Subject: Electric firefighting drone with droppable extinguisher

Hello,

We rent equipment to fire brigades and need 100 firefighting multirotors a year, each with a canister of agent that it carries to a fire and drops. A new crew gets each unit every few days, so expect knocks and landings at twice its weight.

It must carry 60 kg, and the canister must hold at least 30 litres of agent. We need eight minutes in the air fully loaded, with a fifth of the charge left. Take-off mass must stay below 150 kg for our licence. It flies from a 3 m square on a closed road lane, in rain, in 12 m/s wind and from -10 to 45 °C. If one motor stops, it must still come down under control. The pilot must be able to stop all rotors from the ground even if the autopilot hangs, and must see the fire through smoke.

The load must stay on if power fails, and be free within 1.5 seconds of the command. The canister takes our stock height fuze: M30 x 1.5 thread, 18 mm long, a burster tube 26 mm across reaching 290 mm below the shoulder, and a 7 mm eye through its head.

Some crews add one or two light forward tools, up to 1 kg each. These have expanding tails, 23.5 mm across when slack and 60 mm long, 246 mm apart.

Packed, the drone must fit a van bay 2.3 m long, 1.0 m wide and 1.1 m high. Two people lift it in without batteries, so 50 kg at most then.

This is an upper-middle product: price matters, but a unit off hire hurts us more. Your maker should have what any drone builder has: assembly and electronics, welding, printing, machining, sheet work, moulding, and outside suppliers for castings, extrusions, composites and finishes.

Regards,
Fleet purchasing

The designer's answer:

**What the job fixes**

I allow 60 kg for the drone with batteries, so it takes off at 120 kg, or 1,177 N. A first count of the pieces comes nearer 69 kg, so I also check thrust at 129 kg. The load cases are full thrust on an arm, 600 N on the release, and a landing at twice the weight: 120 x 9.81 x 2 / 4 = 590 N a foot.

**Lift from a 3 m square, with one motor dead**

| Choice | Option | Result |
|---|---|---|
| Rotors | Four large ones | One failure brings it down |
| | Eight in a flat ring | In 3 m, with 150 mm gaps, propellers shrink to 0.77 m: 3.75 m² of disc and eight arms to pack |
| | **Four arms, a rotor above and below each** | 1.2 m propellers, 4.55 m² of disc, four arms |
| Packing | Fixed arms | About 1.5 m square, too wide for the van |
| | Arms that come off | Eight heavy power connections remade at every hire |
| | **Arms that fold in the body** | About 2.0 x 0.8 m, leads stay connected |
| Release | Hook with the load 20 mm off its shaft | 600 N x 20 mm = 12 N m all the time; the servo is rated 7.5 |
| | Plain electromagnet | Drops the load when power fails |
| | **Finger concentric with its shaft** | The load gives no turning moment |

The motors stand 990 mm from the centre, 1,400 mm from their neighbours. Blade tips run at 602 mm radius, which leaves 196 mm between discs and makes the drone 2.60 m across.

Each arm gives 565 N at full speed, so all four give 2,260 N: 1.9 times the weight at 120 kg, 1.8 at 129. With one rotor stopped, its partner gives about 280 N at full speed. That is above its rated torque, so the drone must land soon. The opposite arm matches it, and the other two carry (1,177 - 560) / 2 = 309 N each.

**Motors and propellers**

Ideal hover power is 1,177^1.5 / √(2 x 1.2 x 4.55) = 12.2 kW; I allow 18 kW. That is 2.25 kW a motor, at most 9.8 N m at 2,200 rpm. The direct-drive motor is rated 11 N m and 18 peak. It needs no gearbox, but at 129 kg the torque grows to 9.8 x 129 / 120 = 10.5 N m, so the margin in a long loaded hover on a hot day is small. The windings' heat is to be measured at 45 °C, and a larger motor fitted if they run too hot.

The shaft runs in two 6002 bearings. Air enters through the motor's foot and leaves through slots in the bell, whose webs pump it.

Blades fold so that the arms can pack. At 3,000 rpm a 195 g blade with its centre of mass near 0.25 m pulls 0.195 x 0.25 x 314² = 4.8 kN. An M8 bolt clamps a 12 mm steel sleeve at full torque; the blade turns on the sleeve, and a disc spring alone sets its friction. Foam holders keep the folded blades still in the van.

**Arms and fold**

The arm is a 40 x 36 mm carbon tube. Where it leaves its root, 565 N x 610 mm / 2,161 mm³ = 160 MPa, against 600. A 30 mm tube of the same wall would see 298 MPa and crowd the leads.

The root turns on a 12 mm pin inside a fork between the body plates. A 10 mm lock pin stands 76 mm from it. Full thrust gives 565 x 0.68 = 384 N m at the fold. Over the 56 mm between the middles of the fork's cheeks that is 6.9 kN, shared by two pins; the lock pin is rated 43 kN in double shear.

Front arms fold aft and rear arms forward, 45 degrees each, so all four point sideways and the weight stays over the feet. The lock pin drops through a second hole in the root to hold them there.

**Body**

Two 2.5 mm plates, 62 mm apart, tie the forks together. A milled beam across the middle takes the hook's load and the batteries to both plates. The thin walls between them mostly close the bay.

**Canister and release**

The canister is 426 mm across and 340 mm high and holds 38 litres; I fill 34, so the agent can swell. With 4.5 kg for the empty canister, even agent of 1.3 kg/l stays under 49 kg. The fuze's tube passes the girth weld, which it opens.

A rope sling through the fuze's eye lies in two notched guards, and a hardened finger closes them from below. Friction is about 600 N x 0.2 x 20 mm = 2.4 N m, against 7.5 rated. Full travel of 180 degrees takes 0.9 s. Padded rails leave 3 mm each side of the canister and steady it.

The sling is 240 mm long, so the canister hangs about 50 mm above flat ground. A sling of 330 mm would leave only about 5 mm, and the legs alone can give that in a landing at twice the weight. Across a leg, 590 N a foot comes to 207 N; with 60 GPa for the carbon, 207 x 597³ / (3 x 60,000 x 17,300) = 14 mm sideways, or 5 mm down. Crews hook the canister up from a 45 mm stand, which is to come with the drone. They pull the stand out before take-off, since a loaded drone that lands over it would again have only 5 mm.

**Legs**

Four 30 mm carbon legs lean out 20.5 degrees to a 750 mm square. Even without help from the braces, 590 N x 209 mm / 1,155 mm³ = 107 MPa at the socket. Legs and feet are clamped or plugged in, so they change quickly. The braces are bonded into their clamps, so a broken brace takes two clamps with it.

**Materials and processes at 100 a year**

Volumes of 100 to 1,800 a piece mostly favour cutting from stock over tooling.

| Pieces | Material | Process and what it asks |
|---|---|---|
| Body plates | 7075 | Laser-cut; flat, all features through |
| Forks, roots, motor plates, propeller hubs and caps, release body, guards | 7075 | Milled; inside corners rounded |
| Tip mounts and noses, clamps, controller housings, leg fittings, beam | 6061 | Milled; clamp slits sawn from outside |
| Motor bases, bell caps, stubs, neck | 6061 | Turned; fits cut in few chuckings |
| Spacers | 7075 | Turned |
| Motor shafts, hinge pins, hook | 420 stainless | Hardened, then ground |
| Flux rings | Mild steel | Turned; must carry the magnets' field |
| Sleeves, hook shaft | 303 stainless | Turned |
| Battery bar | 6061 | Laser-cut |
| Circuit boards | FR4 | Etched |
| Walls, lid, camera plate | Phenolic laminate | Routed; the walls' tabs fit slots in the plates |
| Battery tray, sensor bracket | 5052 | Laser-cut and bent |
| Canister shells | 5052 | Spun and welded; round, even wall |
| Rails | 6063 | Sawn square tube |
| Lenses | PC | Moulded; drafted, no side cores |
| Trim | ASA | Routed |
| Terminal cover | PA12 | Printed |
| Gasket, sling keeper; pads, holders | EPDM; foam | Cut from sheet or slab |

Tubes, blades, stators, magnets, controllers, batteries, servo, fuze, flight electronics and the zoom and thermal gimbal are bought.

**Power, leads and the stop**

Two 66.6 V, 32 Ah packs hold 4.26 kWh. Hover draws 18,000 / 66.6 = 270 A. Each pack has an anti-spark plug as its disconnect and a 400 A fuse; there is no main contactor. If one pack fails and the other sags to 60 V, that one must feed 270 x (129 / 120)^1.5 x 66.6 / 60 = 334 A until the drone is down. That is a third more than a 250 A fuse is rated for.

Heavy pairs run inside the tubes to the controllers. A fold draws up to 70 mm of lead from a 100 mm loop in the body.

Every controller needs a live enable wire. The arming switch feeds these wires and the radio's stop output pulls them down; neither passes the autopilot.

**Building and service**

Beam, spacers and electronics go on the bottom plate first, then cameras, release and walls. Finished arms drop in with their forks. Legs follow, then the top plate, battery tray, propellers and holders. Packs come out by one knob, two straps and two plugs, without tools. A lid opens over the main fuses.

**Check against the brief**

- Payload 60 kg: the thrust suffices; release and beam are to be load-tested at 2,260 x 60 / 120 = 1,130 N, which full thrust can put on the hook. Agent: met, 34 litres for the 30 asked.
- Fuze: met; M30 x 1.5 neck with a seal, 24 mm of thread for the fuze's 18, and 68 mm left under its tube.
- Eight minutes: 4.26 x 0.8 / 18 kW = 11 minutes, or 10 at 129 kg and 20.1 kW; to be flown, also with packs at -10 °C.
- Take-off below 150 kg: met, 120 kg as allowed, or 129 by the piece count.
- 3 m square: the drone fits, at 2.60 m; landing with 0.2 m to spare each side in 12 m/s wind is to be flown.
- Van: met, about 2.0 x 0.8 x 0.9 m in 2.3 x 1.0 x 1.1.
- Lift without batteries: 38 kg as allowed, but about 47 by the piece count, close to the limit of 50; to be weighed.
- One motor out: thrust suffices; to be flown, once it is measured how long the partner's motor bears 16 N m.
- Load held without power: met by the hook's shape. Free in 1.5 s: 0.9 s; to be tested loaded.
- Ground stop: provided by the wiring; to be tested. Sight through smoke: thermal camera fitted; to be tested.
- Wind, rain and temperature: to be tested. Controllers are potted and motors drain, but the body isn't sealed: if spray reaches the plugs inside, they or the body's gaps must be sealed.
- Landing at twice the weight: the leg tubes hold; the whole gear is to be drop-tested. Knocks: not shown; arm tips, masts and stubs are to be bump-tested.
- Forward tools: tails fit, with 70 mm of free bore; the laminate wall behind them is to be tested.
- Price: not costed; parts and labour must be priced before release.

Weak spots that must be tested before release:

- The hung canister clears flat ground by about 50 mm. The sum for the legs leaves out feet, sockets and plates, so the drop test, with no live fuze, must show what the whole gear gives. Crews should drop the canister before landing on rough ground. The 45 mm stand isn't in the model and is still to be designed.
- Braces and rails close the frame all round, so the drone must be lifted about 0.3 m over a canister on its stand. With batteries in, that takes more than two people. So the packs go in only after this lift, and come out again before the next canister: without them the drone comes to about 47 kg by count, too near the 50 that two people lift to rely on before it is weighed; the loading is to be tried.
- If one pack fails, the other's fuse holds 334 A, but its plug is rated 250 A, with 500 A only as a peak, so the drone must land promptly. The plug's maker must say how long it bears 334 A; if that is shorter than the longest descent, a larger plug is needed. Packs, plugs and leads are to be tested at that current, then in a landing on one pack.

design.py (build123d, millimetres) builds the pieces and their assembly, and ends with product, the parts list, where each made piece names the folder of its shop programs. Its other words: bodies: what moves as one, the first standing still; joins: how the copies of a body hold; joints: a tree, each at 0 in the pose drawn; stops: copies that meet at the end of a range; cables: drawn only; order: each copy with the way it comes from, and how far; show: about six seconds of the product at work; beside: lies by the product; carries: the load of its use; yearly: how many are made in a year; spec: the ratings, loads, sizes and flows of such a product; drives: what moves each axis; tools: tool points with their payload; balances: it walks, flies, swims or balances. Part 1 of 4:

FILE: design.py
"""Firefighting drone: four folding arms, eight coaxial rotors, a drop hook and its canister."""

from math import cos, hypot, radians, sin, sqrt, tan

from build123d import *


# ---------------------------------------------------------------- sizes
PITCH = {3: 0.5, 4: 0.7, 5: 0.8, 6: 1, 8: 1.25}  # ISO 261 coarse
CLEAR = {3: 3.4, 4: 4.5, 5: 5.5, 6: 6.6}  # ISO 273 medium
LEAD = 0.5  # lead-in chamfers
SLIT, SAW_D, SAW_OFF = 1.5, 50, 6.5  # clamp slits: width, the saw, and its centre outside the lug
PINCH_SEAT = 6  # pinch screws bear this far above the slit's middle

# centre body
BELLY, PLATE_T, BAY = 634, 2.5, 62
FLOOR = BELLY + PLATE_T
ARM_Z, CEILING = FLOOR + BAY / 2, FLOOR + BAY
DECK = CEILING + PLATE_T
RIM = [(145, 325), (244, 296), (306, 228), (298, 135)]  # a quarter of the plates' outline
WALL_T, TAB, TAB_SLOT = 3, 24, (30, 3.4)
FRONT_Y, WALL_L = 317, 290  # inner face and length
CHEEK_WALL = ((147, -316), (236, -286))
SIDE_X, SIDE_AFT, RIB_X = 280, 25, 222  # the sides leave room for the folded arms; the ribs lead the beam's load to the forks
POCKET_X = 148  # walls between the bay and the rear arms' folds
TRIM_FROM, TRIM_OUT, TRIM_IN, TRIM_T = 140, 2, 10, 6
HATCH, HATCH_Y = (300, 112), 78
LID, LID_HATCH, LID_Y, GASKET_T, GASKET_SET = (180, 112), (140, 96), 202, 2, 1.7  # over fuses and terminals
LID_HOLES = [(x, y) for x in (-80, 80) for y in (-46, 46)]
LID_POSTS = [(x, LID_Y + y) for x, y in LID_HOLES]
SPACER_D = 10
TRAY_POSTS = [(x, y) for x in (-200, 200) for y in (-110, 110)]
EDGE_POSTS = [(s * x, y) for x, y in ((60, -298), (95, 295), (255, 115)) for s in (-1, 1)]
BEAM_L, BEAM_T, BEAM_CHORD, BEAM_POST = 420, 12, 8, 16
BEAM_SCREWS = [(x, 0) for x in (-200, -120, 120, 200)]

# arms; stations are distances from the drone's axis
ARM_ANGLES = (-45, 45, 135, 225)  # front right, rear right, rear left, front left
HANDS = (1, -1, 1, -1)  # 1 folds anticlockwise from above: front arms aft and rear arms forward, so that the weight stays over the feet
FOLDS, STOW = (90, 45, 45, 90), 45  # to the stop posts; stowed, all four point straight sideways
MOTOR_AT, HINGE_AT, TUBE_FROM, TUBE_TO = 990, 310, 303, 1045
TUBE_D, TUBE_WALL, TUBE_SEAT = 40, 2, 40.1  # the tube stock comes ground to h9
HINGE_Y, PIN_D, LOCK_D, BUSH_D, BUSH_L = 38, 12, 10, 14, 15
FORK_BACK, FORK_WEB, FORK_TIP, FORK_W, CHEEK_T, FORK_WINDOW = -34, -18, 32, 104, 6, 38
FORK_SCREW_X, FORK_SCREW_Y, FORK_OUTER_Y = (-26, 22), 25, 44
ROOT_H, ROOT_END, ROOT_SLEEVE, ROOT_SIDES = BAY - 2 * CHEEK_T - 0.2, 70, 36, (-26, 35)
ROOT_BACK, ROOT_MOUTH = FORK_WEB + 0.15, 2  # the lock pin goes in before the root meets the web
ROOT_DOGS, ROOT_DOG_HOLE, ROOT_PINCH, ROOT_PINCH_Y = (46, 60), 5.3, (45, 61), 27.5  # the dogs end in the tube's wall, on its neutral axis
ROOT_STOW = (27, 30)  # takes the lock pin when the arm is stowed
STOP_OUT = 40  # the folded root meets its post this far from the pin
MOUNT_H, MOUNT_W, MOUNT_FLAT = 46, 70, 56
CLAMP_FROM, CLAMP_L, CLAMP_W, CLAMP_LUG, CLAMP_PINCH_X, CLAMP_PINCH_Y = 818, 65, 56, (34, 16), (20, 45), 27.5
MOUNT_FROM, NOSE_FROM, NOSE_TO, FLANGE_T, EAR = 925, 1015, 1051, 5, (9, 8)
DOGS, DOG_SEAT, DOG_HEAD, DOG_HOLE = (937, 1006, 1028), 32, 6.5, 3.3  # screws whose ends stand in the tube's wall
WIRE_AT, WIRE_HOLE, NOSE_BORE = 896, 22, 20
MOTOR_PLATE_W, MOTOR_PLATE_T, PLATE_SCREW_X, PLATE_SCREW_Y, PLATE_THREAD = 60, 5, 57, 23.5, 8.5
DECK_Z = MOUNT_H / 2 + MOTOR_PLATE_T  # where motors and controllers stand
ESC_FROM, ESC_L, ESC_H, ESC_WALL, ESC_ROOM, ESC_SEAT, ESC_NOTCH = 802, 110, 27, 2.5, 22, 13, (20, 8)
ESC_SCREWS = (826, 875)
ESC_DRAIN, ESC_DRAIN_Y, ESC_DRAIN_Z = 6, 19, 15  # two drains for the housings that hang open side up, in the wall behind the motor
SUPPLY_PLUG, SUPPLY_Y, SUPPLY_Z = (6, 8, 9), 4.5, 12  # bullet plugs: contact, sleeve, its length; they pass the grommet
PHASE_PLUG, PHASE_Y, PHASE_Z = (5, 6, 14), (-6.2, 0, 6.2), 4.2
FIN_H, FIN_ROOT, FIN_T, FIN_PITCH, FINS = 34, 25, 2.3, 6.5, 9
LAMP_L, LAMP_W, LAMP_R, LENS_H, LENS_T, LAMP_SCREW = 100, 38, 14, 13, 2, 34
LENS_LOBE, LENS_WAIST = 56, 4
LAMP_BOARD, LAMP_HOLES = (LAMP_L - 18, LAMP_W - 12), [(s * LAMP_SCREW, 0) for s in (1, -1)]
HOLDER_AT, HOLDER = 628, (20, 180, 300)  # two such layers
HOLDER_WINDOW, HOLDER_RISE, HOLDER_THROAT, HOLDER_BORE, HOLDER_OFF = (146, 36), 9, (32, 48), 37, 690

# motor; heights from the motor plate
BELL_D, RING_ID, RING_FROM, RING_TO, BELL_TOP = 116, 112, 12, 48, 57
BASE_D, BASE_FOOT, BASE_DISC, PILOT_D, PILOT_H = 110, 76, (3, 10), 38, 2
BASE_VENTS, BASE_VENT_R, VENT_D, LEAD_NOTCH = 18, 46, 11, 18
AIR_WAY = (21, 26)  # four ways through the foot to the hub's vents: from this radius, so wide
MOTOR_PCD, HUB_PCD = 55, 32
STATOR_D, STATOR_ID, STATOR_FROM, STATOR_H, SLOTS, POLES = 104, 72, 20, 22, 36, 42
BEARING_6002, BEARING_Z = (15, 32, 9), (10, 36)
BEARING_PRESS = 0.01  # M7 seats
TOWER_TOP = BEARING_Z[1] + BEARING_6002[2]
SHAFT_SEAT, SHAFT_HEAD = 16, (20, 3)
SHAFT_WASHER = (6.4, 17, 3)  # DIN 6340 M6: it spans from the screw's head to the bearing's inner ring
BELL_SPIGOT, BELL_T, BELL_HUB, BELL_FAN_R, BELL_VENTS, BELL_VENT_W = 4, 4, (46, 47), 52, 24, 8

# propeller; heights from the bell
PIVOT_Y, HUB_W, HUB_FOOT, HUB_T, WASHER_T, ROOT_T, HUB_CAP_T, SHANK_W, SHANK_L = 40, 34, (46, 3), 10, 1, 12, 4, 30, 22
PIVOT_HOLE, PIVOT_HEAD, PIVOT_SUNK, BLADE_BUSH, ROOT_PLAY = 8.1, 14.5, 7.5, (12, 14), 0.4  # an M8 bolt clamps the sleeve on which the bush turns
DISC_SPRING, DISC_SET = (25, 12.2, 0.7), 1.2  # DIN 2093 C, 1.6 high when free: 490 N as it sits
BAR_TOP = HUB_FOOT[1] + HUB_T
BLADE_Z = BAR_TOP + WASHER_T + ROOT_T / 2
SPRING_Z = BAR_TOP + 2 * WASHER_T + ROOT_T
CAP_Z = SPRING_Z + DISC_SET
BLADE_LAND, BLADE_DRAFT, CONING, CONING_FROM = 1.4, 1.5, 1.7, 26
BLADE = [  # from the pivot, chord, its share ahead of the pivot, twist, thickness above and below the chord
    (12, 26, 0.5, 0, 5, 5), (26, 28, 0.5, 0, 5.5, 5.5), (48, 35, 0.48, 7, 6, 4.8), (78, 68, 0.41, 17, 7, 2.8),
    (115, 88, 0.38, 19, 7.4, 1.6), (180, 84, 0.4, 17, 6.8, 1.2), (260, 72, 0.43, 14, 5.8, 1), (350, 58, 0.46, 11.5, 4.6, 1),
    (440, 45, 0.48, 10, 3.5, 0.9), (505, 33, 0.48, 9, 2.6, 0.9), (542, 21, 0.48, 8, 1.8, 0.8), (562, 9, 0.48, 8, 1.2, 0.8)]
AEROFOIL = [(0.05, 0.5), (0.15, 0.85), (0.32, 1), (0.55, 0.82), (0.8, 0.42)]  # along the chord, share of the thickness

# landing gear
LEG_AT, LEG_LEAN, LEG_D, LEG_SEAT, LEG_WALL, LEG_TOP = 300, 20.5, 30, 30.1, 2, 9
LEG_TIP = (BELLY - LEG_D / 2) / cos(radians(LEG_LEAN))  # along the leg, to the middle of the foot's ball
FOOT_NECK = 6
SOCKET_FLANGE, SOCKET_T, SOCKET_D, SOCKET_L, SOCKET_LUG, SOCKET_PINCH = (-24, 42, 62), 6, 38, 64, (29, 16), (24.5, 54)
BRACE_Z, BRACE_D, BRACE_WALL, BRACE_SHORT = 192, 25, 1.5, 22
BRACE_XY = (LEG_AT + (BELLY - BRACE_Z) * tan(radians(LEG_LEAN))) / sqrt(2)
TEE_W, TEE_H, TEE_FACE, TEE_NOSE, TEE_LUG, TEE_PINCH = 37, 44, 26, (33, 50), (28, 14), 23
RAIL_X, RAIL, RAIL_WALL, RAIL_L, SADDLE = 234, 30, 2, 700, 34
RAIL_ACCESS = 10  # the bolt's head passes the top wall and bears on the bottom one
RAIL_Z = BRACE_Z + SADDLE / 2 + RAIL / 2
RAIL_PAD = (3, 25, 240)  # the hanging canister leans on these

# front fittings, cameras and release
STUB_X, STUB_Z, STUB_D, STUB_L, STUB_MOUTH, STUB_FLANGE, STUB_SCREW = 123, 664, 30, 88, (35, 14), (42, 6), 16
STUB_BORE, STUB_SPIGOT = 24, 18
RADAR, RADAR_Z, RADAR_SCREW = (48, 22, 12), 682, 16
COAX = [(-50, 685), (32, 685), (50, 685)]  # x, z
BRACKET_W, BRACKET_Z, BRACKET_TOP, BRACKET_L, SHEET_T, BEND_R = 48, 587, 667, 110, 2, 3
BRACKET_POST = (0, -218)
BRACKET_SCREWS = [(x, 652) for x in (-14, 14)]
PILOT_EYE_Z, RANGE_Y, EYE_SCREW, LENS_HOLE = 608, -255, 16, 15
BALL_AT, BALL_Z, BALL_D, BALL_SLICE, PAN_Z, PAN_D = (92, -255), 548, 68, 34, 591, 44
BUFFER, BUFFER_PITCH, CAMERA_PLATE, CAMERA_SCREW = 15, 44, 62, 13
CAMERA_TOP = BELLY - BUFFER - WALL_T
SERVICE_AT, SERVICE, SERVICE_MOUTH, SERVICE_SCREW = (-90, -246), (34, 14, 16), (13, 8), 12
HOOK_Z, HOOK_R, HOOK_T, HOOK_HUB, HOOK_ARC = 560, (20, 30), 10, 18, (195, 338)  # hook
HOOK_RAMP, HOOK_TIP = 288, 1  # from this angle the finger thins to its tip's radius
RELEASE_W, RELEASE_T, RELEASE_END, RELEASE_FLANGE, RELEASE_BOLT = 72, 12, -20, (104, 8), 44
GUARD_W, GUARD_T, GUARD_TAB, GUARD_NOTCH, GUARD_BOLT = 48, 6, (34, -46), (9, -12), (15, 40)
GUARD_MOUTH = (22, 16)  # the notch flares below the finger's path
KEEPER_T, KEEPER_TOP, KEEPER_SLIT, KEEPER_HOLES = 3, -9, 3.5, [(-11.5, -23), (11.5, -23)]
BEARING_6800 = (10, 19, 5)
SERVO_HOLES, SERVO_POST = [(x, z) for x in (-8.9, 8.9) for z in (-21, 54)], 25  # large servo, 75 x 17.8 pattern
HORN, SPLINE = (24, 12, 4.5), 8  # the servo's own double arm
GUARD_Y = RELEASE_T / 2 + GUARD_T
SERVO_Y = GUARD_Y + SERVO_POST + 4
AERIAL_AT, LOAD_SOCKET_AT = (85, 215), (-90, 215)
GROMMET_D, GROMMETS = 12, [(0, -303), (0, RANGE_Y), BALL_AT, (0, 100)]

# electrics
BOARD_T, BOARD_R = 1.6, 3
POWER_BOARD, POWER_AT, POWER_LIFT, POWER_T = (120, 160), (0, 102), 15, 3.2
POWER_HOLES = [(x, y) for x in (-52, 52) for y in (-74, 44)]
OUTLET_X, OUTLET_Y, OUTLET_POLES, OUTLET_PIN, OUTLET = 44, (-58, -32, -6, 20), 12, 4.5, (24, 13)  # pole pitch, pin holes, width and height
INLET, INLET_PIN, INLET_PINS = (16, 12), 1.6, [(2.54 * (x - 2.5), 2.54 * (y - 2.5)) for x in range(6) for y in range(6)]
INLET_X, INLET_Y, BRANCH = (18, 50), 66, (18, -70)  # plus, minus; the converters' sockets
TERMINAL_Y = POWER_AT[1] + INLET_Y
LUG_W, LUG_T, LUG_L, LUG_D = 17, 3, 36, 12  # DIN 46235, M8 for 35 mm2
FUSE, FUSE_TAB, FUSE_PITCH = (19, 29, 11), (16, 2), 50.8  # bolt-down fuse of MEGA size, from the plus terminal to a post
FUSE_POST_D, FUSE_POSTS = 20, [(s * INLET_X[0], TERMINAL_Y + FUSE_PITCH) for s in (-1, 1)]
SENSOR, SENSOR_SCREW, SENSORS = (26, 14, 42), 8, [(s * INLET_X[1], 226) for s in (-1, 1)]
COVER, COVER_T, COVER_LIFT, COVER_HOLES = (132, 92), 2, 50, [(0, -6), (0, 34)]
COVER_POSTS = [(x, LID_Y + y) for x, y in COVER_HOLES]
HUB_BOARD, HUB_AT, HUB_LIFT = (130, 90), (0, -110), 10
HUB_HOLES = [(x, y) for x in (-59, 59) for y in (-39, 39)]
HUB_ARM_X, HUB_ARM_Y, HUB_FEED, HUB_LINK = (20, 34, 48), 38, 58, (12, 24)  # sockets: upper controller, lower controller and lamp of each arm
HUB_SOCKETS = {"pilot camera": (-7, -38), "rangefinder": (7, -38), "radio": (-40, -24), "radar": (-22, -24), "switch": (0, -24), "gimbal": (22, -24),
               "receiver": (40, -24), "servo": (38, 23), "load": (-38, 24)}
CONTROLLER, CONTROLLER_AT, PAD_T = (94, 50, 24), (0, -36), 5
CONVERTER, CONVERTERS = (46, 72, 20), [(-95, -75), (95, -75)]
RADIO, RADIO_AT = (44, 70, 16), (-95, -175)
RECEIVER, RECEIVER_AT = (44, 60, 16), (38, -260)  # in the nose, where its compass lies clear of the arms' supply leads and the battery leads
PLUG_GRIP = 0.02  # a plug is this much larger than its socket
UNIT_SCREW = 15  # the units' two tapped holes, each side of the middle
MAINS = [(x * sum(INLET_X) / 2, 290) for x in (-1, 1)]
MAIN_BODY, MAIN_SCREW, MAIN_POLES = (46, 22), 16, 24
GNSS, MAST_H = [(-140, 200), (140, 200)], 150
SWITCH_AT = (0, -225)
PACK, PACK_X, TRAY, TRAY_H, TRAY_WINDOW = (206, 280, 88), 110, (429, 283), 30, (140, 84)
BATTERY_PAD_T, BATTERY_POST, POST_WASHER, LOCK_WASHER, KNOB_STUD = 10, 95, 1.6, 1.8, 25
BAR_Z = DECK + SHEET_T + POST_WASHER + BATTERY_POST
PACK_Z = BAR_Z - PACK[2]  # with the bar hard on its post, the packs are 1.4 deep in their pad, and 5.8 above the tray's screws
STRAP, STRAP_SLOT, STRAP_Z = (25, 1.2), (30, 4), 20
BAR = (300, 30, 6)

# canister
CAN_D, CAN_H, CAN_T, CAN_FLAT, CAN_HEAD, CAN_SEAM = 426, 340, 2, 100, 120, 125
BURSTER = (26, 290)  # the fuze's tube, down the axis; it opens the girth seam
NECK_D, NECK_HOLE, NECK_H, NECK_THREAD, FUZE = 56, 56.4, 20, 30, (50, 54)
NECK_FLANGE, NECK_CORD, NECK_GLAND, SLING_Z = (96, 4), 2.5, (36.2, 2), 47  # the O-ring's cord is squeezed by a fifth

UP, DOWN = (Align.CENTER, Align.CENTER, Align.MIN), (Align.CENTER, Align.CENTER, Align.MAX)
PX, NX, PY, NY, PZ, NZ = (1, 0, 0), (-1, 0, 0), (0, 1, 0), (0, -1, 0), (0, 0, 1), (0, 0, -1)
BOTH = (1, -1)


# ---------------------------------------------------------------- features
def facing(at, normal=PZ):
    """A place on a face; its z looks out of the face."""
    return Location(Plane(at, z_dir=normal))


def bore(d, depth):
    Cylinder(d / 2, depth, align=DOWN, mode=Mode.SUBTRACT)


def lead_in(d, size=LEAD):
    Cone(d / 2, d / 2 + size, size, align=DOWN, mode=Mode.SUBTRACT)


def tapped(d, depth):
    """A blind thread, drilled three pitches deeper."""
    bore(d, depth)
    bore(d - PITCH[d], depth + 3 * PITCH[d])


def holes(d, places):
    with Locations(*places):
        Circle(d / 2, mode=Mode.SUBTRACT)


def outline(points, r=0):
    with BuildSketch() as sketch:
        Polygon(*points, align=None)
        if r:
            fillet(sketch.vertices(), r)
    return sketch.sketch


def turned(profile):
    """A solid of revolution about z from (diameter, z) corners."""
    with BuildPart() as part:
        with BuildSketch(Plane.XZ):
            Polygon(*[(d / 2, z) for d, z in profile], align=None)
        revolve(axis=Axis.Z)
    return part.part


def saw_cut(plane, start, end):
    """A clamp's slit, as the saw leaves it between two places of its centre."""
    with BuildSketch(plane) as path:
        SlotCenterPoint(((start[0] + end[0]) / 2, (start[1] + end[1]) / 2), end, SAW_D)
    extrude(path.sketch, amount=SLIT / 2, both=True, mode=Mode.SUBTRACT)


def square(pcd):
    return [(x * pcd / sqrt(8), y * pcd / sqrt(8)) for x in BOTH for y in BOTH]


def xy(frame, x, y):
    return tuple((frame * Pos(x, y)).position)[:2]


def folded(hinge, angle):
    """The frame of an arm's root, turned about its pin."""
    return hinge * Pos(0, HINGE_Y) * Rot(0, 0, angle) * Pos(0, -HINGE_Y)


# ---------------------------------------------------------------- frames
FLIP = Rot(180, 0, 0)
ARMS = [Pos(0, 0, ARM_Z) * Rot(0, 0, a) for a in ARM_ANGLES]  # x along the arm, z up
HANDED = [f if hand > 0 else f * FLIP for f, hand in zip(ARMS, HANDS)]  # an arm that folds clockwise is turned over
HINGES = [f * Pos(HINGE_AT, 0) for f in HANDED]
DECKS = [f * side * Pos(0, 0, DECK_Z) for f in ARMS for side in (Location(), FLIP)]  # upper, lower of each arm
MOTORS = [f * Pos(MOTOR_AT, 0) for f in DECKS]
HUBS = [f * Pos(0, 0, BELL_TOP) for f in MOTORS]
PIVOTS = [f * Pos(0, s * PIVOT_Y) for f in HUBS for s in BOTH]
SPIN = [-1, 1, 1, -1, -1, 1, 1, -1]  # of each rotor seen from above: 1 anticlockwise
BLADES = [Pos((f * Pos(0, 0, BLADE_Z)).position) * Rot(0, 0, ARM_ANGLES[k // 4] + 180) for k, f in enumerate(PIVOTS)]
LAMPS = [f * Location(Plane((NOSE_TO + FLANGE_T, 0, 0), x_dir=PZ, z_dir=PX)) for f in HANDED]
SOCKETS = [f * Pos(LEG_AT, 0, BELLY - ARM_Z) for f in ARMS]
LEAN = Rot(0, -LEG_LEAN, 0)
LEGS = [f * LEAN for f in SOCKETS]
TEE_TILT = 90 - Vector(PX).get_angle(Plane(LEGS[2]).z_dir)  # between the leg and the square to its brace
TEE_LEG = Rot(0, TEE_TILT, 0)
TEES = []  # x along the brace, the leg in the xz plane
for leg in LEGS:
    up = Plane(leg).z_dir
    at = leg.position - up * ((BELLY - BRACE_Z) / up.Z)
    TEES.append(Location(Plane(at, x_dir=NX if at.X > 0 else PX, z_dir=(0, up.Y, up.Z))))
SADDLES = [Pos(x * RAIL_X, y * BRACE_XY, BRACE_Z) for y in (-1, 1) for x in BOTH]
PINS = [xy(f, 0, HINGE_Y) for f in HINGES]
LOCKS = [xy(f, 0, -HINGE_Y) for f in HINGES] + [xy(folded(f, a), *ROOT_STOW) for f, end in zip(HINGES, FOLDS) for a in sorted({STOW, end})]
STOP_POSTS = [xy(folded(f, end), STOP_OUT, ROOT_SIDES[1] + SPACER_D / 2) for f, end in zip(HINGES, FOLDS)]
POSTS = STOP_POSTS + EDGE_POSTS + TRAY_POSTS + LID_POSTS
WEB_HOLES = [(FORK_SCREW_X[0], s * FORK_SCREW_Y) for s in BOTH]
OUTER_HOLES = [(FORK_SCREW_X[0], s * FORK_OUTER_Y) for s in BOTH]
CHEEK_HOLES = [(FORK_SCREW_X[1], s * FORK_SCREW_Y) for s in BOTH]
PLATE_HOLES = [(x * PLATE_SCREW_X, y * PLATE_SCREW_Y) for x in BOTH for y in BOTH]
ESC_HOLES = [(x, y * PLATE_SCREW_Y) for x in ESC_SCREWS for y in BOTH]
BUFFERS = [(BALL_AT[0] + x * BUFFER_PITCH / 2, BALL_AT[1] + y * BUFFER_PITCH / 2) for x in BOTH for y in BOTH]
POWER_POSTS = [(POWER_AT[0] + x, POWER_AT[1] + y) for x, y in POWER_HOLES]
HUB_POSTS = [(HUB_AT[0] + x, HUB_AT[1] + y) for x, y in HUB_HOLES]
UNIT_HOLES = [(x, y + s * UNIT_SCREW) for x, y in (*CONVERTERS, RADIO_AT, RECEIVER_AT) for s in BOTH]
UNIT_HOLES += [(x + s * by, y) for (x, y), by in (*[(p, SENSOR_SCREW) for p in SENSORS], (SERVICE_AT, SERVICE_SCREW)) for s in BOTH] + COVER_POSTS
MAIN_HOLES = [(x, y + s * MAIN_SCREW) for x, y in MAINS for s in BOTH]
POWER_TOP = FLOOR + POWER_LIFT + POWER_T
OUTLETS = [Pos(POWER_AT[0] + s * OUTLET_X, POWER_AT[1] + y, POWER_TOP) * Rot(0, 0, 90 - 90 * s) for s in BOTH for y in OUTLET_Y]
INLETS = [Pos(s * x, TERMINAL_Y, POWER_TOP) for s in (-1, 1) for x in INLET_X]
TERMINAL_Z = POWER_TOP + INLET[1]
FUSES = [f * Pos(0, 0, INLET[1]) for f in INLETS[::2]]
LUGS = [f * Pos(0, FUSE_PITCH, FUSE_TAB[1]) for f in FUSES] + [f * Pos(0, 0, INLET[1]) for f in INLETS[1::2]]  # plus, plus, minus, minus
TERMINAL_SEATS = [f * Pos(0, 0, FUSE_TAB[1]) for f in FUSES] + [f * Pos(0, 0, LUG_T) for f in LUGS]
SUPPLY_X, PHASE_X = WIRE_AT + 1 - ESC_FROM, ESC_L - ESC_WALL - 0.5  # in the controller
SUPPLY_SOCKETS = [facing((SUPPLY_X, s * SUPPLY_Y, SUPPLY_Z), NZ) for s in BOTH]
PHASE_SOCKETS = [facing((PHASE_X, y, PHASE_Z), PX) for y in PHASE_Y]
HOOK = Location(Plane((0, 0, HOOK_Z), x_dir=PX, z_dir=NY))  # y up, z to the front
SERVO = Location(Plane((0, SERVO_Y, HOOK_Z), x_dir=NZ, z_dir=NY))


def wall_between(a, b):
    """The frame of a wall whose inner face runs anticlockwise from a to b: y up, z outward."""
    along = Vector(b) - Vector(a)
    return Location(Plane((Vector(a) + Vector(b)) / 2 + Vector(0, 0, ARM_Z), x_dir=along, z_dir=along.cross(Vector(PZ))))


CHEEK_L = hypot(CHEEK_WALL[1][0] - CHEEK_WALL[0][0], CHEEK_WALL[1][1] - CHEEK_WALL[0][1])
FRONT = wall_between((-1, -FRONT_Y), (1, -FRONT_Y))
POCKET_WALL = ((POCKET_X, FRONT_Y - 1 - CHEEK_L), (POCKET_X, FRONT_Y - 1))
CHEEKS = [wall_between(*ends) for right in (CHEEK_WALL, POCKET_WALL) for ends in (right, [(-x, y) for x, y in reversed(right)])]
SIDES = [Rot(0, 0, 180) * FRONT, *[wall_between((s * x, y - s), (s * x, y + s)) for x, y in ((SIDE_X, SIDE_AFT), (RIB_X, 0)) for s in BOTH]]  # rear, sides, ribs
WALLS = [(f, WALL_L) for f in (FRONT, *SIDES)] + [(f, CHEEK_L) for f in CHEEKS]
STUB_HOLES = [(x * STUB_X + s * STUB_SCREW, STUB_Z) for x in BOTH for s in BOTH]
RADAR_HOLES = [(s * RADAR_SCREW, RADAR_Z) for s in BOTH]


def on_front(x, z, out=0):
    """A place on the front wall, so far outside its outer face."""
    return FRONT * Pos(x, z - ARM_Z, WALL_T + out)


def tabs(length):
    return [s * length * (0.3 if length > 100 else 0.24) for s in BOTH]


# ---------------------------------------------------------------- centre body
def rim():
    half = [(x, -y) for x, y in RIM] + RIM[::-1]
    return outline(half + [(-x, -y) for x, y in half], 8)


def body_plate():
    """What both plates share: outline, wall slots, and the holes of forks, posts and beam."""
    with BuildSketch() as plate:
        add(rim())
        for frame, length in WALLS:
            angle = Vector(PX).get_signed_angle(Plane(frame).x_dir, Vector(PZ))
            with Locations(*[tuple((frame * Pos(x, 0, WALL_T / 2)).position)[:2] for x in tabs(length)]):
                SlotOverall(*TAB_SLOT, rotation=angle, mode=Mode.SUBTRACT)
        holes(CLEAR[5], [xy(f, *p) for f in HINGES for p in WEB_HOLES + OUTER_HOLES + CHEEK_HOLES] + POSTS + BEAM_SCREWS)
        holes(LOCK_D + 0.5, LOCKS)
    return plate.sketch


def make_bottom_plate():
    with BuildPart() as plate:
        with BuildSketch():
            add(body_plate())
            with Locations((0, -FRONT_Y - WALL_T - 10)):  # the sensor bracket passes here
                RectangleRounded(BRACKET_W + 8, 20.4, 2, mode=Mode.SUBTRACT)
            holes(CLEAR[6], [(s * RELEASE_BOLT, 0) for s in BOTH] + [AERIAL_AT])
            with Locations(SERVICE_AT):
                RectangleRounded(SERVICE_MOUTH[0] + 0.5, SERVICE_MOUTH[1] + 0.5, 2, mode=Mode.SUBTRACT)
            holes(CLEAR[5], PINS + FUSE_POSTS)
            holes(CLEAR[4], [*BUFFERS, BRACKET_POST])
            holes(CLEAR[3], POWER_POSTS + HUB_POSTS + UNIT_HOLES)
            holes(GROMMET_D, GROMMETS)
            holes(12.2, [LOAD_SOCKET_AT])
        extrude(amount=PLATE_T)
    return plate.part


def make_top_plate():
    with BuildPart() as plate:
        with BuildSketch():
            add(body_plate())
            with Locations((0, HATCH_Y), (0, -HATCH_Y)):
                RectangleRounded(*HATCH, 20, mode=Mode.SUBTRACT)
            with Locations((0, LID_Y)):
                RectangleRounded(*LID_HATCH, 8, mode=Mode.SUBTRACT)
            with Locations(*MAINS):
                RectangleRounded(MAIN_BODY[0] + 0.5, MAIN_BODY[1] + 0.5, 3, mode=Mode.SUBTRACT)
            holes(CLEAR[3], MAIN_HOLES)
            holes(CLEAR[6], [(0, 0), *GNSS])
            holes(12.2, [SWITCH_AT])
            holes(PIN_D + 0.5, PINS)
        extrude(amount=PLATE_T)
    return plate.part


def make_lid():
    with BuildPart() as lid:
        with BuildSketch():
            RectangleRounded(*LID, 8)
            holes(CLEAR[5], LID_HOLES)
        extrude(amount=WALL_T)
    return lid.part


def make_lid_gasket():
    with BuildPart() as gasket:
        with BuildSketch():
            RectangleRounded(*LID, 8)
            RectangleRounded(*LID_HATCH, 8, mode=Mode.SUBTRACT)
            holes(CLEAR[5], LID_HOLES)
        extrude(amount=GASKET_T)
    return gasket.part


def make_terminal_cover():
    """Keeps tools and drips off the battery terminals, and stands between plus and minus. Origin under its roof."""
    (width, length), deep = COVER, FLOOR + COVER_LIFT - POWER_TOP - 1
    with BuildPart() as cover:
        with BuildSketch():
            Rectangle(width, length)
            holes(CLEAR[3], COVER_HOLES)
        extrude(amount=COVER_T)
        with BuildSketch():
            with Locations(*[(s * x / 2, 0) for s in BOTH for x in (sum(INLET_X), width - COVER_T)]):
                Rectangle(COVER_T, length)
            with Locations((0, (COVER_T - length) / 2)):
                Rectangle(width, COVER_T)
        extrude(amount=-deep)
    return cover.part


def wall(length, drilled=()):
    with BuildPart() as part:
        with BuildSketch():
            Rectangle(length, BAY)
            with Locations(*[(x, 0) for x in tabs(length)]):
                Rectangle(TAB, BAY + 2 * PLATE_T - 0.4)
            for d, places in drilled:
                holes(d, [(x, z - ARM_Z) for x, z in places])
        extrude(amount=WALL_T)
    return part.part


def make_front_wall():
    return wall(WALL_L, [(CLEAR[4], STUB_HOLES + BRACKET_SCREWS), (CLEAR[3], RADAR_HOLES), (CLEAR[6], COAX), (8, [(0, RADAR_Z)])])


def make_cheek_wall():
    return wall(CHEEK_L)


def make_side_wall():
    """Also the rear wall and the two ribs."""
    return wall(WALL_L)


def make_trim():
    """A red band that laps over the top plate's edge."""
    with BuildPart() as trim:
        with BuildSketch():
            add(offset(rim(), TRIM_OUT, mode=Mode.PRIVATE))
            add(offset(rim(), -TRIM_IN, mode=Mode.PRIVATE), mode=Mode.SUBTRACT)
            with Locations((TRIM_FROM, 0)):
                Rectangle(400, 800, align=(Align.MIN, Align.CENTER), mode=Mode.INTERSECT)
        extrude(amount=TRIM_T)
        with BuildSketch():
            add(offset(rim(), 0.15, mode=Mode.PRIVATE))
        extrude(amount=PLATE_T, mode=Mode.SUBTRACT)
    return trim.part


SPACER_SHAPE = [(SPACER_D - 1, 0), (SPACER_D, LEAD), (SPACER_D, BAY - LEAD), (SPACER_D - 1, BAY)]
SPACER_THREAD = 13


def make_spacer():
    with BuildPart() as spacer:
        add(turned([(0, 0), *SPACER_SHAPE, (0, BAY)]))
        with Locations(facing((0, 0, BAY)), facing((0, 0, 0), NZ)):
            tapped(5, SPACER_THREAD)
    return spacer.part


def make_load_beam():
    """Carries the hook's load and the batteries to both plates; the harness passes its windows."""
    posts = [0, RELEASE_BOLT, BEAM_SCREWS[2][0], BEAM_SCREWS[3][0]]
    with BuildPart() as beam:
        with BuildSketch(Plane.XZ):
            RectangleRounded(BEAM_L, BAY, 2)
            for a, b in zip(posts, posts[1:]):
                with Locations(((a + b) / 2, 0), (-(a + b) / 2, 0)):
                    RectangleRounded(b - a - BEAM_POST, BAY - 2 * BEAM_CHORD, 7, mode=Mode.SUBTRACT)
        extrude(amount=BEAM_T / 2, both=True)
        with Locations(*[facing((x, 0, s * BAY / 2), (0, 0, s)) for x, _ in BEAM_SCREWS for s in BOTH]):
            tapped(5, SPACER_THREAD)
        with Locations(facing((0, 0, BAY / 2)), *[facing((s * RELEASE_BOLT, 0, -BAY / 2), NZ) for s in BOTH]):
            tapped(6, 16)
    return beam.part


def flange_section(at, height):
    """A sheet's 90 degree bend and the leg above it; the leg's inner face stands at x = at."""
    with BuildSketch() as section:
        with Locations((at - BEND_R, SHEET_T + BEND_R)):
            Circle(BEND_R + SHEET_T)
            Circle(BEND_R, mode=Mode.SUBTRACT)
            Rectangle(10, 10, align=(Align.MIN, Align.MAX), mode=Mode.INTERSECT)
        with Locations((at, SHEET_T + BEND_R)):
            Rectangle(SHEET_T, height - SHEET_T - BEND_R, align=Align.MIN)
    return section.sketch


TRAY_WINDOWS = [(x * 100, y * HATCH_Y) for x in BOTH for y in BOTH]
TRAY_CORNER = 12  # the rims stop short of the corners


def make_battery_tray():
    with BuildPart() as tray:
        with BuildSketch():
            RectangleRounded(TRAY[0] - 2 * BEND_R, TRAY[1] - 2 * BEND_R, 4)
            with Locations(*TRAY_WINDOWS):
                RectangleRounded(*TRAY_WINDOW, 15, mode=Mode.SUBTRACT)
            holes(CLEAR[5], TRAY_POSTS + BEAM_SCREWS)
            holes(CLEAR[6], [(0, 0)])
        extrude(amount=SHEET_T)
        for k in range(4):
            with BuildSketch(Plane.XZ.rotated((0, 0, 90 * k))):
                add(flange_section(TRAY[k % 2] / 2, TRAY_H))
            extrude(amount=TRAY[1 - k % 2] / 2 - TRAY_CORNER, both=True)
        with BuildSketch(Plane.XZ):
            with Locations(*[(s * PACK_X, STRAP_Z) for s in BOTH]):
                RectangleRounded(*STRAP_SLOT, 1)
        extrude(amount=TRAY[1], both=True, mode=Mode.SUBTRACT)
    return tray.part


def make_battery_pad():
    """Closed-cell foam, bonded in: it also shuts the tray's windows over the electronics."""
    with BuildPart() as pad:
        with BuildSketch():
            RectangleRounded(TRAY[0] - 2 * BEND_R, TRAY[1] - 2 * BEND_R, 6)
            holes(10.5, TRAY_POSTS + BEAM_SCREWS)
            holes(14, [(0, 0)])
        extrude(amount=BATTERY_PAD_T)
    return pad.part


def make_battery_bar():
    with BuildPart() as bar:
        with BuildSketch():
            SlotOverall(*BAR[:2])
            holes(CLEAR[6], [(0, 0)])
        extrude(amount=BAR[2])
    return bar.part


def make_controller_pad():
    with BuildPart() as pad:
        with BuildSketch():
            RectangleRounded(CONTROLLER[0] - 6, CONTROLLER[1] - 6, 4)
        extrude(amount=PAD_T)
    return pad.part


def board(size, thickness, places):
    with BuildPart() as part:
        with BuildSketch():
            RectangleRounded(*size, BOARD_R)
            holes(3.2, places)
        extrude(amount=thickness)
    return part.part


def make_power_board():
    with BuildPart() as power:
        add(board(POWER_BOARD, POWER_T, POWER_HOLES))
        with Locations(*[(s * OUTLET_X, y + pole * OUTLET_POLES / 2, POWER_T) for s in BOTH for y in OUTLET_Y for pole in BOTH]):
            bore(OUTLET_PIN, POWER_T)
        with Locations(*[(s * x + u, INLET_Y + v, POWER_T) for s in BOTH for x in INLET_X for u, v in INLET_PINS]):
            bore(INLET_PIN, POWER_T)
    return power.part


def make_hub_board():
    return board(HUB_BOARD, BOARD_T, HUB_HOLES)


# ---------------------------------------------------------------- arm fold
def make_fork():
    """Stands between the plates; its web is the open arm's stop."""
    w = FORK_W / 2
    with BuildPart() as fork:
        with BuildSketch():
            add(outline([(FORK_BACK, -w), (12, -w), (FORK_TIP, 20 - w), (FORK_TIP, w - 20), (12, w), (FORK_BACK, w)]))
            fillet([v for v in vertices() if v.X > 0], 10)
        extrude(amount=BAY / 2, both=True)
        with Locations((FORK_WEB, 0)):
            Box(60, FORK_W, BAY - 2 * CHEEK_T, align=(Align.MIN, Align.CENTER, Align.CENTER), mode=Mode.SUBTRACT)
        with Locations(facing((FORK_WEB, 0, 0), PX), facing((FORK_BACK, 0, 0), NX)):  # the sleeved leads slide through here
            bore(FORK_WINDOW, FORK_WEB - FORK_BACK)
            lead_in(FORK_WINDOW, ROOT_MOUTH)
        for y, d in ((HINGE_Y, PIN_D), (-HINGE_Y, LOCK_D)):
            with Locations((0, y, BAY / 2)):
                bore(d, BAY)
            with Locations(*[facing((0, y, s * BAY / 2), (0, 0, s)) for s in BOTH]):
                lead_in(d)
        with Locations(*[facing((*p, s * BAY / 2), (0, 0, s)) for p in WEB_HOLES + OUTER_HOLES for s in BOTH]):
            tapped(5, 12.5)
        with Locations(*[(*p, BAY / 2) for p in CHEEK_HOLES]):
            bore(5, BAY)
    return fork.part


ROOT_SAW = [(x, ROOT_SIDES[1] + SAW_OFF) for x in (ROOT_PINCH[0], ROOT_END + SAW_D)]


def make_arm_root():
    h, (back, side) = ROOT_H / 2, ROOT_SIDES
    with BuildPart() as root:
        with BuildSketch():
            add(outline([(ROOT_BACK, -27), (-11, -49), (11, -49), (19, back), (ROOT_END, back), (ROOT_END, side), (ROOT_SLEEVE + 2, side), (8, 50), (-8, 50), (ROOT_BACK, 30)]))
            fillet([v for v in vertices() if v.X < ROOT_END], 6.5)
        extrude(amount=h, both=True)
        with BuildSketch(Plane.YZ.offset(ROOT_SLEEVE)):  # the sleeve is slimmer than the ears
            Rectangle(100, 100)
            add(outline([(back, -10), (-9, -h), (9, -h), (side, -10), (side, 10), (9, h), (-9, h), (back, 10)], 6), mode=Mode.SUBTRACT)
        extrude(amount=ROOT_END, mode=Mode.SUBTRACT)
        with Locations(facing((ROOT_END, 0, 0), PX)):
            bore(TUBE_SEAT, ROOT_END + HINGE_AT - TUBE_FROM)
            bore(TUBE_D - 2 * TUBE_WALL, ROOT_END - FORK_WEB)
            lead_in(TUBE_SEAT)
        with Locations(facing((ROOT_BACK, 0, 0), NX)):  # the leads bend over this edge
            lead_in(TUBE_D - 2 * TUBE_WALL, ROOT_MOUTH)
        for p, d in (((0, HINGE_Y), BUSH_D), ((0, -HINGE_Y), LOCK_D), (ROOT_STOW, LOCK_D)):
            with Locations((*p, h)):
                bore(d, ROOT_H)
            with Locations(*[facing((*p, s * h), (0, 0, s)) for s in BOTH]):
                lead_in(d)
        with Locations(*[facing((x, back, 0), NY) for x in ROOT_DOGS]):
            bore(5, -back)
        with Locations(*[(x, ROOT_PINCH_Y, h) for x in ROOT_PINCH]):
            bore(10, h - PINCH_SEAT)
            bore(CLEAR[5], h)
            bore(5, ROOT_H)
        saw_cut(Plane.XY, *ROOT_SAW)
    return root.part


PIN_L, PIN_THREAD, PIN_EYE = BAY + PLATE_T + 9, 13, (4, 5)  # eye: diameter, below the top
PIN_SHAPE = [(PIN_D - 1.03, 0), (PIN_D - 0.03, LEAD), (PIN_D - 0.03, PIN_L - LEAD), (PIN_D - 1.03, PIN_L)]


def make_hinge_pin():
    """Screwed to the bottom plate; a rod through its eye holds it against the key, and draws it out upward."""
    with BuildPart() as pin:
        add(turned([(0, 0), *PIN_SHAPE, (0, PIN_L)]))
        with Locations(facing((0, 0, 0), NZ)):
            tapped(5, PIN_THREAD)
        with Locations(facing((0, PIN_D / 2, PIN_L - PIN_EYE[1]), PY)):
            bore(PIN_EYE[0], PIN_D)
    return pin.part


# ---------------------------------------------------------------- arm and tip
def tube(d, thickness, length):
    with BuildPart() as part:
        with BuildSketch():
            Circle(d / 2)
            Circle(d / 2 - thickness, mode=Mode.SUBTRACT)
        extrude(amount=length)
    return part.part


def make_arm_tube():
    with BuildPart() as part:
        with BuildSketch(Plane.YZ):
            Circle(TUBE_D / 2)
            Circle(TUBE_D / 2 - TUBE_WALL, mode=Mode.SUBTRACT)
        extrude(amount=TUBE_TO - TUBE_FROM)
        with Locations((WIRE_AT - TUBE_FROM, 0, TUBE_D / 2)):
            bore(WIRE_HOLE, TUBE_D)
        with Locations(*[facing((HINGE_AT + x - TUBE_FROM, -TUBE_D / 2, 0), NY) for x in ROOT_DOGS]):
            bore(ROOT_DOG_HOLE, TUBE_D / 2)
        with Locations(*[facing((at - TUBE_FROM, TUBE_D / 2, 0), PY) for at in DOGS]):
            bore(DOG_HOLE, TUBE_D)
    return part.part


def plate_threads(stations):
    """M4 threads above and below, for the motor plates."""
    with Locations(*[facing((x, y * PLATE_SCREW_Y, s * MOUNT_H / 2), (0, 0, s)) for x in stations for y in BOTH for s in BOTH]):
        tapped(4, PLATE_THREAD)


def dog_threads(stations):
    with Locations(*[facing((x, s * MOUNT_W / 2, 0), (0, s, 0)) for x in stations for s in BOTH]):
        bore(DOG_HEAD, MOUNT_W / 2 - DOG_SEAT)
        bore(3, MOUNT_W / 2)


def tube_seat(length):
    with Locations(facing((length, 0, 0), PX), facing((0, 0, 0), NX)):
        bore(TUBE_SEAT, length)
        lead_in(TUBE_SEAT)


CLAMP_SAW = [(x, CLAMP_LUG[0] + SAW_OFF) for x in (-SAW_D, CLAMP_L + SAW_D)]


def make_tube_clamp():
    w, h, (reach, lug) = CLAMP_W / 2, MOUNT_H / 2, CLAMP_LUG
    with BuildPart() as clamp:
        with BuildSketch(Plane.YZ):
            add(outline([(-w, -h), (w, -h), (reach, -lug / 2), (reach, lug / 2), (w, h), (-w, h)], 1.5))
        extrude(amount=CLAMP_L)
        tube_seat(CLAMP_L)
        plate_threads([x - CLAMP_FROM for x in ESC_SCREWS])
        with BuildSketch(Plane.XY.offset(PINCH_SEAT)):  # notches for the screws' heads
            with Locations(*[(x, CLAMP_PINCH_Y + 8) for x in CLAMP_PINCH_X]):
                SlotCenterToCenter(16, 8.4, rotation=90)
        extrude(amount=h, mode=Mode.SUBTRACT)
        with Locations(*[(x, CLAMP_PINCH_Y, h) for x in CLAMP_PINCH_X]):
            bore(CLEAR[4], h)
            tapped(4, h + 11.5)
        saw_cut(Plane.XY, *CLAMP_SAW)
    return clamp.part


def mount_section():
    """Flat above and below, with bulged flanks."""
    with BuildSketch() as section:
        with BuildLine():
            flanks = [ThreePointArc((s * MOUNT_FLAT / 2, -MOUNT_H / 2), (s * MOUNT_W / 2, 0), (s * MOUNT_FLAT / 2, MOUNT_H / 2)) for s in BOTH]
            for end in (0, 1):
                Line(flanks[0] @ end, flanks[1] @ end)
        make_face()
    return section.sketch


MOUNT_POCKET = (56, 44)  # the window under the motors


def make_tip_mount():
    length = NOSE_FROM - MOUNT_FROM
    with BuildPart() as mount:
        with BuildSketch(Plane.YZ):
            add(mount_section())
        extrude(amount=length)
        tube_seat(length)
        with BuildSketch():
            with Locations((length / 2 + 2, 0)):
                RectangleRounded(*MOUNT_POCKET, 9)
        extrude(amount=MOUNT_H, both=True, mode=Mode.SUBTRACT)
        plate_threads([MOTOR_AT - PLATE_SCREW_X - MOUNT_FROM])
        dog_threads([x - MOUNT_FROM for x in DOGS[:2]])
    return mount.part


def make_tip_nose():
    """Closes the tube and carries the lamp on its flange, between two pointed ears."""
    length, (ear, tip) = NOSE_TO - NOSE_FROM, EAR
    face = length + FLANGE_T
    with BuildPart() as nose:
        with BuildSketch(Plane.YZ):
            add(mount_section())
        extrude(amount=face + ear)
        with BuildSketch(Plane.XZ):
            add(outline([(0, -MOUNT_H / 2), (face, -MOUNT_H / 2), (face + ear, -tip), (face + ear, tip), (face, MOUNT_H / 2), (0, MOUNT_H / 2)]))
        extrude(amount=MOUNT_W, both=True, mode=Mode.INTERSECT)
        with Locations(facing((face, 0, 0), PX)):
            Box(MOUNT_H, LAMP_W + 1, ear, align=UP, mode=Mode.SUBTRACT)
        with BuildSketch(Plane.YZ.offset(length)):
            RectangleRounded(LAMP_W + 1, LAMP_L, LAMP_R)
        extrude(amount=FLANGE_T)
        with Locations(facing((0, 0, 0), NX)):
            bore(TUBE_SEAT, TUBE_TO - NOSE_FROM)
            bore(NOSE_BORE, face)
            lead_in(TUBE_SEAT)
        with Locations(*[facing((face, 0, s * LAMP_SCREW), PX) for s in BOTH]):
            bore(3, FLANGE_T)
        plate_threads([MOTOR_AT + PLATE_SCREW_X - NOSE_FROM])
        dog_threads([DOGS[2] - NOSE_FROM])
    return nose.part


def make_lamp_board():
    return board(LAMP_BOARD, BOARD_T, LAMP_HOLES)


LENS_DRAFT, LENS_RIBS, LENS_RIB, LENS_WELL = 6, 6, (9, 1.6, 1.5), 6.4  # rib: pitch, width, height


def lens_tub(inset):
    """Two lobes that meet in a waist."""
    with BuildPart() as tub:
        with BuildSketch():
            with GridLocations(LAMP_L - LENS_LOBE, 0, 2, 1):
                RectangleRounded(LENS_LOBE - 2 * inset, LAMP_W - 2 * inset, LAMP_R - inset)
            fillet([v for v in vertices() if abs(v.X) < 0.1], LENS_WAIST + inset)
        extrude(amount=LENS_H - inset)
        draft(tub.faces().sort_by(Axis.Z)[1:-1], Plane.XY, LENS_DRAFT)
        fillet(tub.faces().sort_by(Axis.Z)[-1].edges(), 6 - inset)
    return tub.part


def make_lens():
    seat = BOARD_T + LENS_T
    with BuildPart() as lens:
        add(lens_tub(0))
        with BuildSketch(Plane.XY.offset(LENS_H - 1)):  # ribs that spread the light
            with GridLocations(LENS_RIB[0], 0, LENS_RIBS, 1):
                SlotOverall(LAMP_W - 14, LENS_RIB[1] + 0.2, rotation=90)
        extrude(amount=LENS_RIB[2] + 1, taper=5)
        add(lens_tub(LENS_T), mode=Mode.SUBTRACT)
        with Locations(*[(s * LAMP_SCREW, 0, BOARD_T) for s in BOTH]):  # the screws' wells press the board on the flange
            Cone(LENS_WELL / 2 + 1.6, LENS_WELL / 2 + 2, LENS_H - BOARD_T - 1, align=UP)
            Cylinder(CLEAR[3] / 2, LENS_T, align=UP, mode=Mode.SUBTRACT)
        with Locations(*[(s * LAMP_SCREW, 0, seat) for s in BOTH]):
            Cone(LENS_WELL / 2, LENS_WELL / 2 + 0.35, LENS_H - seat, align=UP, mode=Mode.SUBTRACT)
        levels = [lens.faces().filter_by(Plane.XY).filter_by_position(Axis.Z, z - 0.01, z + 0.01) for z in (LENS_H - LENS_T, LENS_H)]
        fillet([edge for level in levels for face in level for wire in face.inner_wires() for edge in wire.edges()], LENS_T / 4)
    return lens.part


def make_motor_plate():
    """Origin on the motor's axis, in the face that carries it."""
    with BuildPart() as plate:
        with BuildSketch():
            with Locations(((ESC_FROM + NOSE_TO - 0.2) / 2 - MOTOR_AT, 0)):
                RectangleRounded(NOSE_TO - 0.2 - ESC_FROM, MOTOR_PLATE_W, 4)
            holes(PILOT_D, [(0, 0)])
            holes(WIRE_HOLE, [(WIRE_AT - MOTOR_AT, 0)])
            holes(CLEAR[4], PLATE_HOLES + [(x - MOTOR_AT, y) for x, y in ESC_HOLES])
            holes(CLEAR[5], square(MOTOR_PCD))
            with Locations(((ESC_SCREWS[0] + ESC_SCREWS[1]) / 2 - MOTOR_AT, 0)):
                RectangleRounded(50, 28, 7, mode=Mode.SUBTRACT)
        extrude(amount=-MOTOR_PLATE_T)
        lead_in(PILOT_D)
        with Locations(*[facing((*p, -MOTOR_PLATE_T), NZ) for p in square(MOTOR_PCD)]):
            lead_in(CLEAR[5], (11.2 - CLEAR[5]) / 2)  # ISO 10642 M5
    return plate.part


def esc_room(inset=0):
    """The housing's hollow, which goes round the four screws."""
    x0, x1, y0, y1 = ESC_WALL + inset, ESC_L - ESC_WALL - inset, PLATE_SCREW_Y - 6 - inset, MOTOR_PLATE_W / 2 - ESC_WALL - inset
    side = [(x0, y1)]
    for x in (at - ESC_FROM for at in ESC_SCREWS):
        side += [(x - 6 - inset, y1), (x - 6 - inset, y0), (x + 6 + inset, y0), (x + 6 + inset, y1)]
    side += [(x1, y1)]
    return outline([(x, -y) for x, y in side] + side[::-1], 4.2)


FIN_FIRST = ESC_SCREWS[0] - ESC_FROM - 3 * FIN_PITCH
ESC_DRAINS = [(ESC_L, s * ESC_DRAIN_Y, ESC_DRAIN_Z) for s in BOTH]


def make_esc_housing():
    with BuildPart() as housing:
        with BuildSketch():
            RectangleRounded(ESC_L, MOTOR_PLATE_W, 4, align=(Align.MIN, Align.CENTER))
        extrude(amount=ESC_H)
        with Locations((0, 0, FIN_ROOT)):
            Box(FIN_FIRST + FINS * FIN_PITCH - FIN_T / 2, MOTOR_PLATE_W, FIN_H, align=(Align.MIN, Align.CENTER, Align.MIN), mode=Mode.SUBTRACT)
        with Locations(*[(FIN_FIRST + k * FIN_PITCH, 0, FIN_ROOT) for k in range(FINS)]):
            Box(FIN_T, MOTOR_PLATE_W - 1, FIN_H - FIN_ROOT, align=UP)
        with BuildSketch():
            add(esc_room())
        extrude(amount=ESC_ROOM, mode=Mode.SUBTRACT)
        with Locations((ESC_L, 0)):  # the phase leads leave here
            Box(4 * ESC_WALL, *ESC_NOTCH, align=UP, mode=Mode.SUBTRACT)
        with Locations(*[facing(p, PX) for p in ESC_DRAINS]):
            bore(ESC_DRAIN, 2 * ESC_WALL)
        with Locations(*[(x - ESC_FROM, y, FIN_H) for x, y in ESC_HOLES]):
            bore(8, FIN_H - ESC_SEAT)
            bore(CLEAR[4], FIN_H)
    return housing.part

def make_blade_holder():
    """One layer of the foam block. It is clipped on the tube next to the body, where it grips with some 20 N, and slid outward over the
    tips of the folded blades. Pulled off sideways, it lets them out through its slits."""
    thick, width, height = HOLDER
    (throat, mouth), (long, high) = HOLDER_THROAT, HOLDER_WINDOW
    with BuildPart() as holder:
        with BuildSketch(Plane.YZ):
            RectangleRounded(width, height, 4)
            Circle(HOLDER_BORE / 2, mode=Mode.SUBTRACT)
            Polygon((0, -throat / 2), (20, -throat / 2), (width / 2, -mouth / 2), (width / 2, mouth / 2), (20, throat / 2), (0, throat / 2), align=None, mode=Mode.SUBTRACT)
            with Locations(*[(0, HOLDER_RISE + s * (DECK_Z + BELL_TOP + BLADE_Z)) for s in BOTH]):
                RectangleRounded(long, high, 7, mode=Mode.SUBTRACT)
                Polygon((long / 2 - 7, -high / 2), (width / 2 - 5, 0), (long / 2 - 7, high / 2), align=None, mode=Mode.SUBTRACT)  # leads their edges to the slit
                Rectangle(width, 0.6, align=(Align.MIN, Align.CENTER), mode=Mode.SUBTRACT)  # the slit
        extrude(amount=thick)
    return holder.part


# ---------------------------------------------------------------- motor
STATOR_TO = STATOR_FROM + STATOR_H
BASE_UNDER = [(PILOT_D - 1.04, -PILOT_H), (PILOT_D - 0.04, LEAD - PILOT_H), (PILOT_D - 0.04, 0), (BASE_FOOT, 0), (BASE_FOOT, BASE_DISC[0]),
              (BASE_D - 4, BASE_DISC[0]), (BASE_D, BASE_DISC[0] + 2), (BASE_D, BASE_DISC[1])]
BASE_OVER = [(BASE_D, BASE_DISC[1]), (STATOR_ID + 6, BASE_DISC[1]), (STATOR_ID + 6, STATOR_FROM), (STATOR_ID + 0.08, STATOR_FROM),
             (STATOR_ID + 0.08, STATOR_TO - LEAD), (STATOR_ID - 0.92, STATOR_TO), (40, STATOR_TO), (40, TOWER_TOP)]
BASE_SEAT = BEARING_6002[1] - BEARING_PRESS
BASE_BORE = [(BASE_SEAT + 1, TOWER_TOP), (BASE_SEAT, TOWER_TOP - LEAD), (BASE_SEAT, BEARING_Z[1]), (29, BEARING_Z[1]),
             (29, BEARING_Z[0] + BEARING_6002[2]), (BASE_SEAT, BEARING_Z[0] + BEARING_6002[2]), (BASE_SEAT, BEARING_Z[0] - 1),
             (BASE_SEAT + 1, BEARING_Z[0] - 1 - LEAD), (BASE_SEAT + 1, -PILOT_H)]


def make_motor_base():
    with BuildPart() as base:
        add(turned(BASE_UNDER + BASE_OVER[1:] + BASE_BORE))
        with BuildSketch(Plane.XY.offset(BASE_DISC[0])):
            with PolarLocations(BASE_VENT_R, BASE_VENTS - 1, 180 + 360 / BASE_VENTS, 360 - 360 / BASE_VENTS):
                Circle(VENT_D / 2)
            with Locations((-BASE_D / 2, 0)):  # the phase leads come in here
                RectangleRounded(2 * (BASE_D / 2 - 40), LEAD_NOTCH, 4.5)
        extrude(amount=BASE_DISC[1] - BASE_DISC[0], mode=Mode.SUBTRACT)
        with BuildSketch():  # cooling air passes the hub
            for start in (15, 75):
                with PolarLocations(MOTOR_PCD / 2, 4, start):
                    Circle(VENT_D / 2)
        extrude(amount=STATOR_TO, mode=Mode.SUBTRACT)
        with BuildSketch():  # it comes in, and water drains, through the foot
            with PolarLocations(AIR_WAY[0], 4):
                RectangleRounded(BASE_FOOT / 2, AIR_WAY[1], 4.5, align=(Align.MIN, Align.CENTER))
        extrude(amount=BASE_DISC[0], mode=Mode.SUBTRACT)
        with Locations(*[facing((*p, 0), NZ) for p in square(MOTOR_PCD)]):
            tapped(5, 12.5)
    return base.part


BELL_FROM = RING_TO - BELL_SPIGOT
BELL_SHAPE = [(RING_ID - 0.9, BELL_FROM), (RING_ID + 0.1, BELL_FROM + LEAD), (RING_ID + 0.1, RING_TO), (BELL_D, RING_TO), (BELL_D, BELL_TOP - 2), (BELL_D - 4, BELL_TOP)]


def make_bell_cap():
    """The webs round its rim carry the flux ring and pump the cooling air."""
    with BuildPart() as cap:
        add(turned([(SHAFT_SEAT, BELL_FROM), *BELL_SHAPE, (SHAFT_SEAT, BELL_TOP)]))
        add(turned([(0, BELL_FROM), (2 * BELL_FAN_R, BELL_FROM), (2 * BELL_FAN_R, BELL_TOP - BELL_T), (BELL_HUB[0], BELL_TOP - BELL_T), BELL_HUB,
                    (20, BELL_HUB[1]), (20, TOWER_TOP), (0, TOWER_TOP)]), mode=Mode.SUBTRACT)
        with BuildSketch(Plane.XY.offset(BELL_FROM)):
            with PolarLocations(BELL_FAN_R + 2, BELL_VENTS):
                Rectangle(12, BELL_VENT_W)
        extrude(amount=BELL_TOP - BELL_T - BELL_FROM, mode=Mode.SUBTRACT)
        with Locations((0, 0, BELL_TOP)):
            lead_in(SHAFT_SEAT)
        with Locations(*[(*p, BELL_TOP) for p in square(HUB_PCD)]):
            bore(5, BELL_TOP)
    return cap.part


RING_SHAPE = [(BELL_D - 1, RING_FROM), (BELL_D, RING_FROM + LEAD), (BELL_D, RING_TO)]
RING_BORE = [(RING_ID + 0.6, RING_TO), (RING_ID, RING_TO - 0.3), (RING_ID, RING_FROM)]


def make_flux_ring():
    return turned(RING_SHAPE + RING_BORE)


SHAFT_END = BEARING_Z[0] + 0.3  # short of the inner ring's face, so that the washer clamps
SHAFT_D, SHAFT_PRESS = BEARING_6002[0] - 0.01, SHAFT_SEAT + 0.04  # g5 in the bearings, pressed in the bell
SHAFT_SHAPE = [(SHAFT_D - 1, SHAFT_END), (SHAFT_D, SHAFT_END + LEAD), (SHAFT_D, TOWER_TOP + 0.5), (SHAFT_PRESS, TOWER_TOP + 1.5),
               (SHAFT_PRESS, BELL_TOP), (SHAFT_HEAD[0] - 0.04, BELL_TOP), (SHAFT_HEAD[0] - 0.04, BELL_TOP + SHAFT_HEAD[1] - LEAD), (SHAFT_HEAD[0] - 1.04, BELL_TOP + SHAFT_HEAD[1])]
SHAFT_THREAD = 12


def make_motor_shaft():
    """Its head holds the bell against the thrust and centres the propeller."""
    with BuildPart() as shaft:
        add(turned([(0, SHAFT_END), *SHAFT_SHAPE, (0, SHAFT_SHAPE[-1][1])]))
        with Locations(facing((0, 0, SHAFT_END), NZ)):
            tapped(6, SHAFT_THREAD)
    return shaft.part
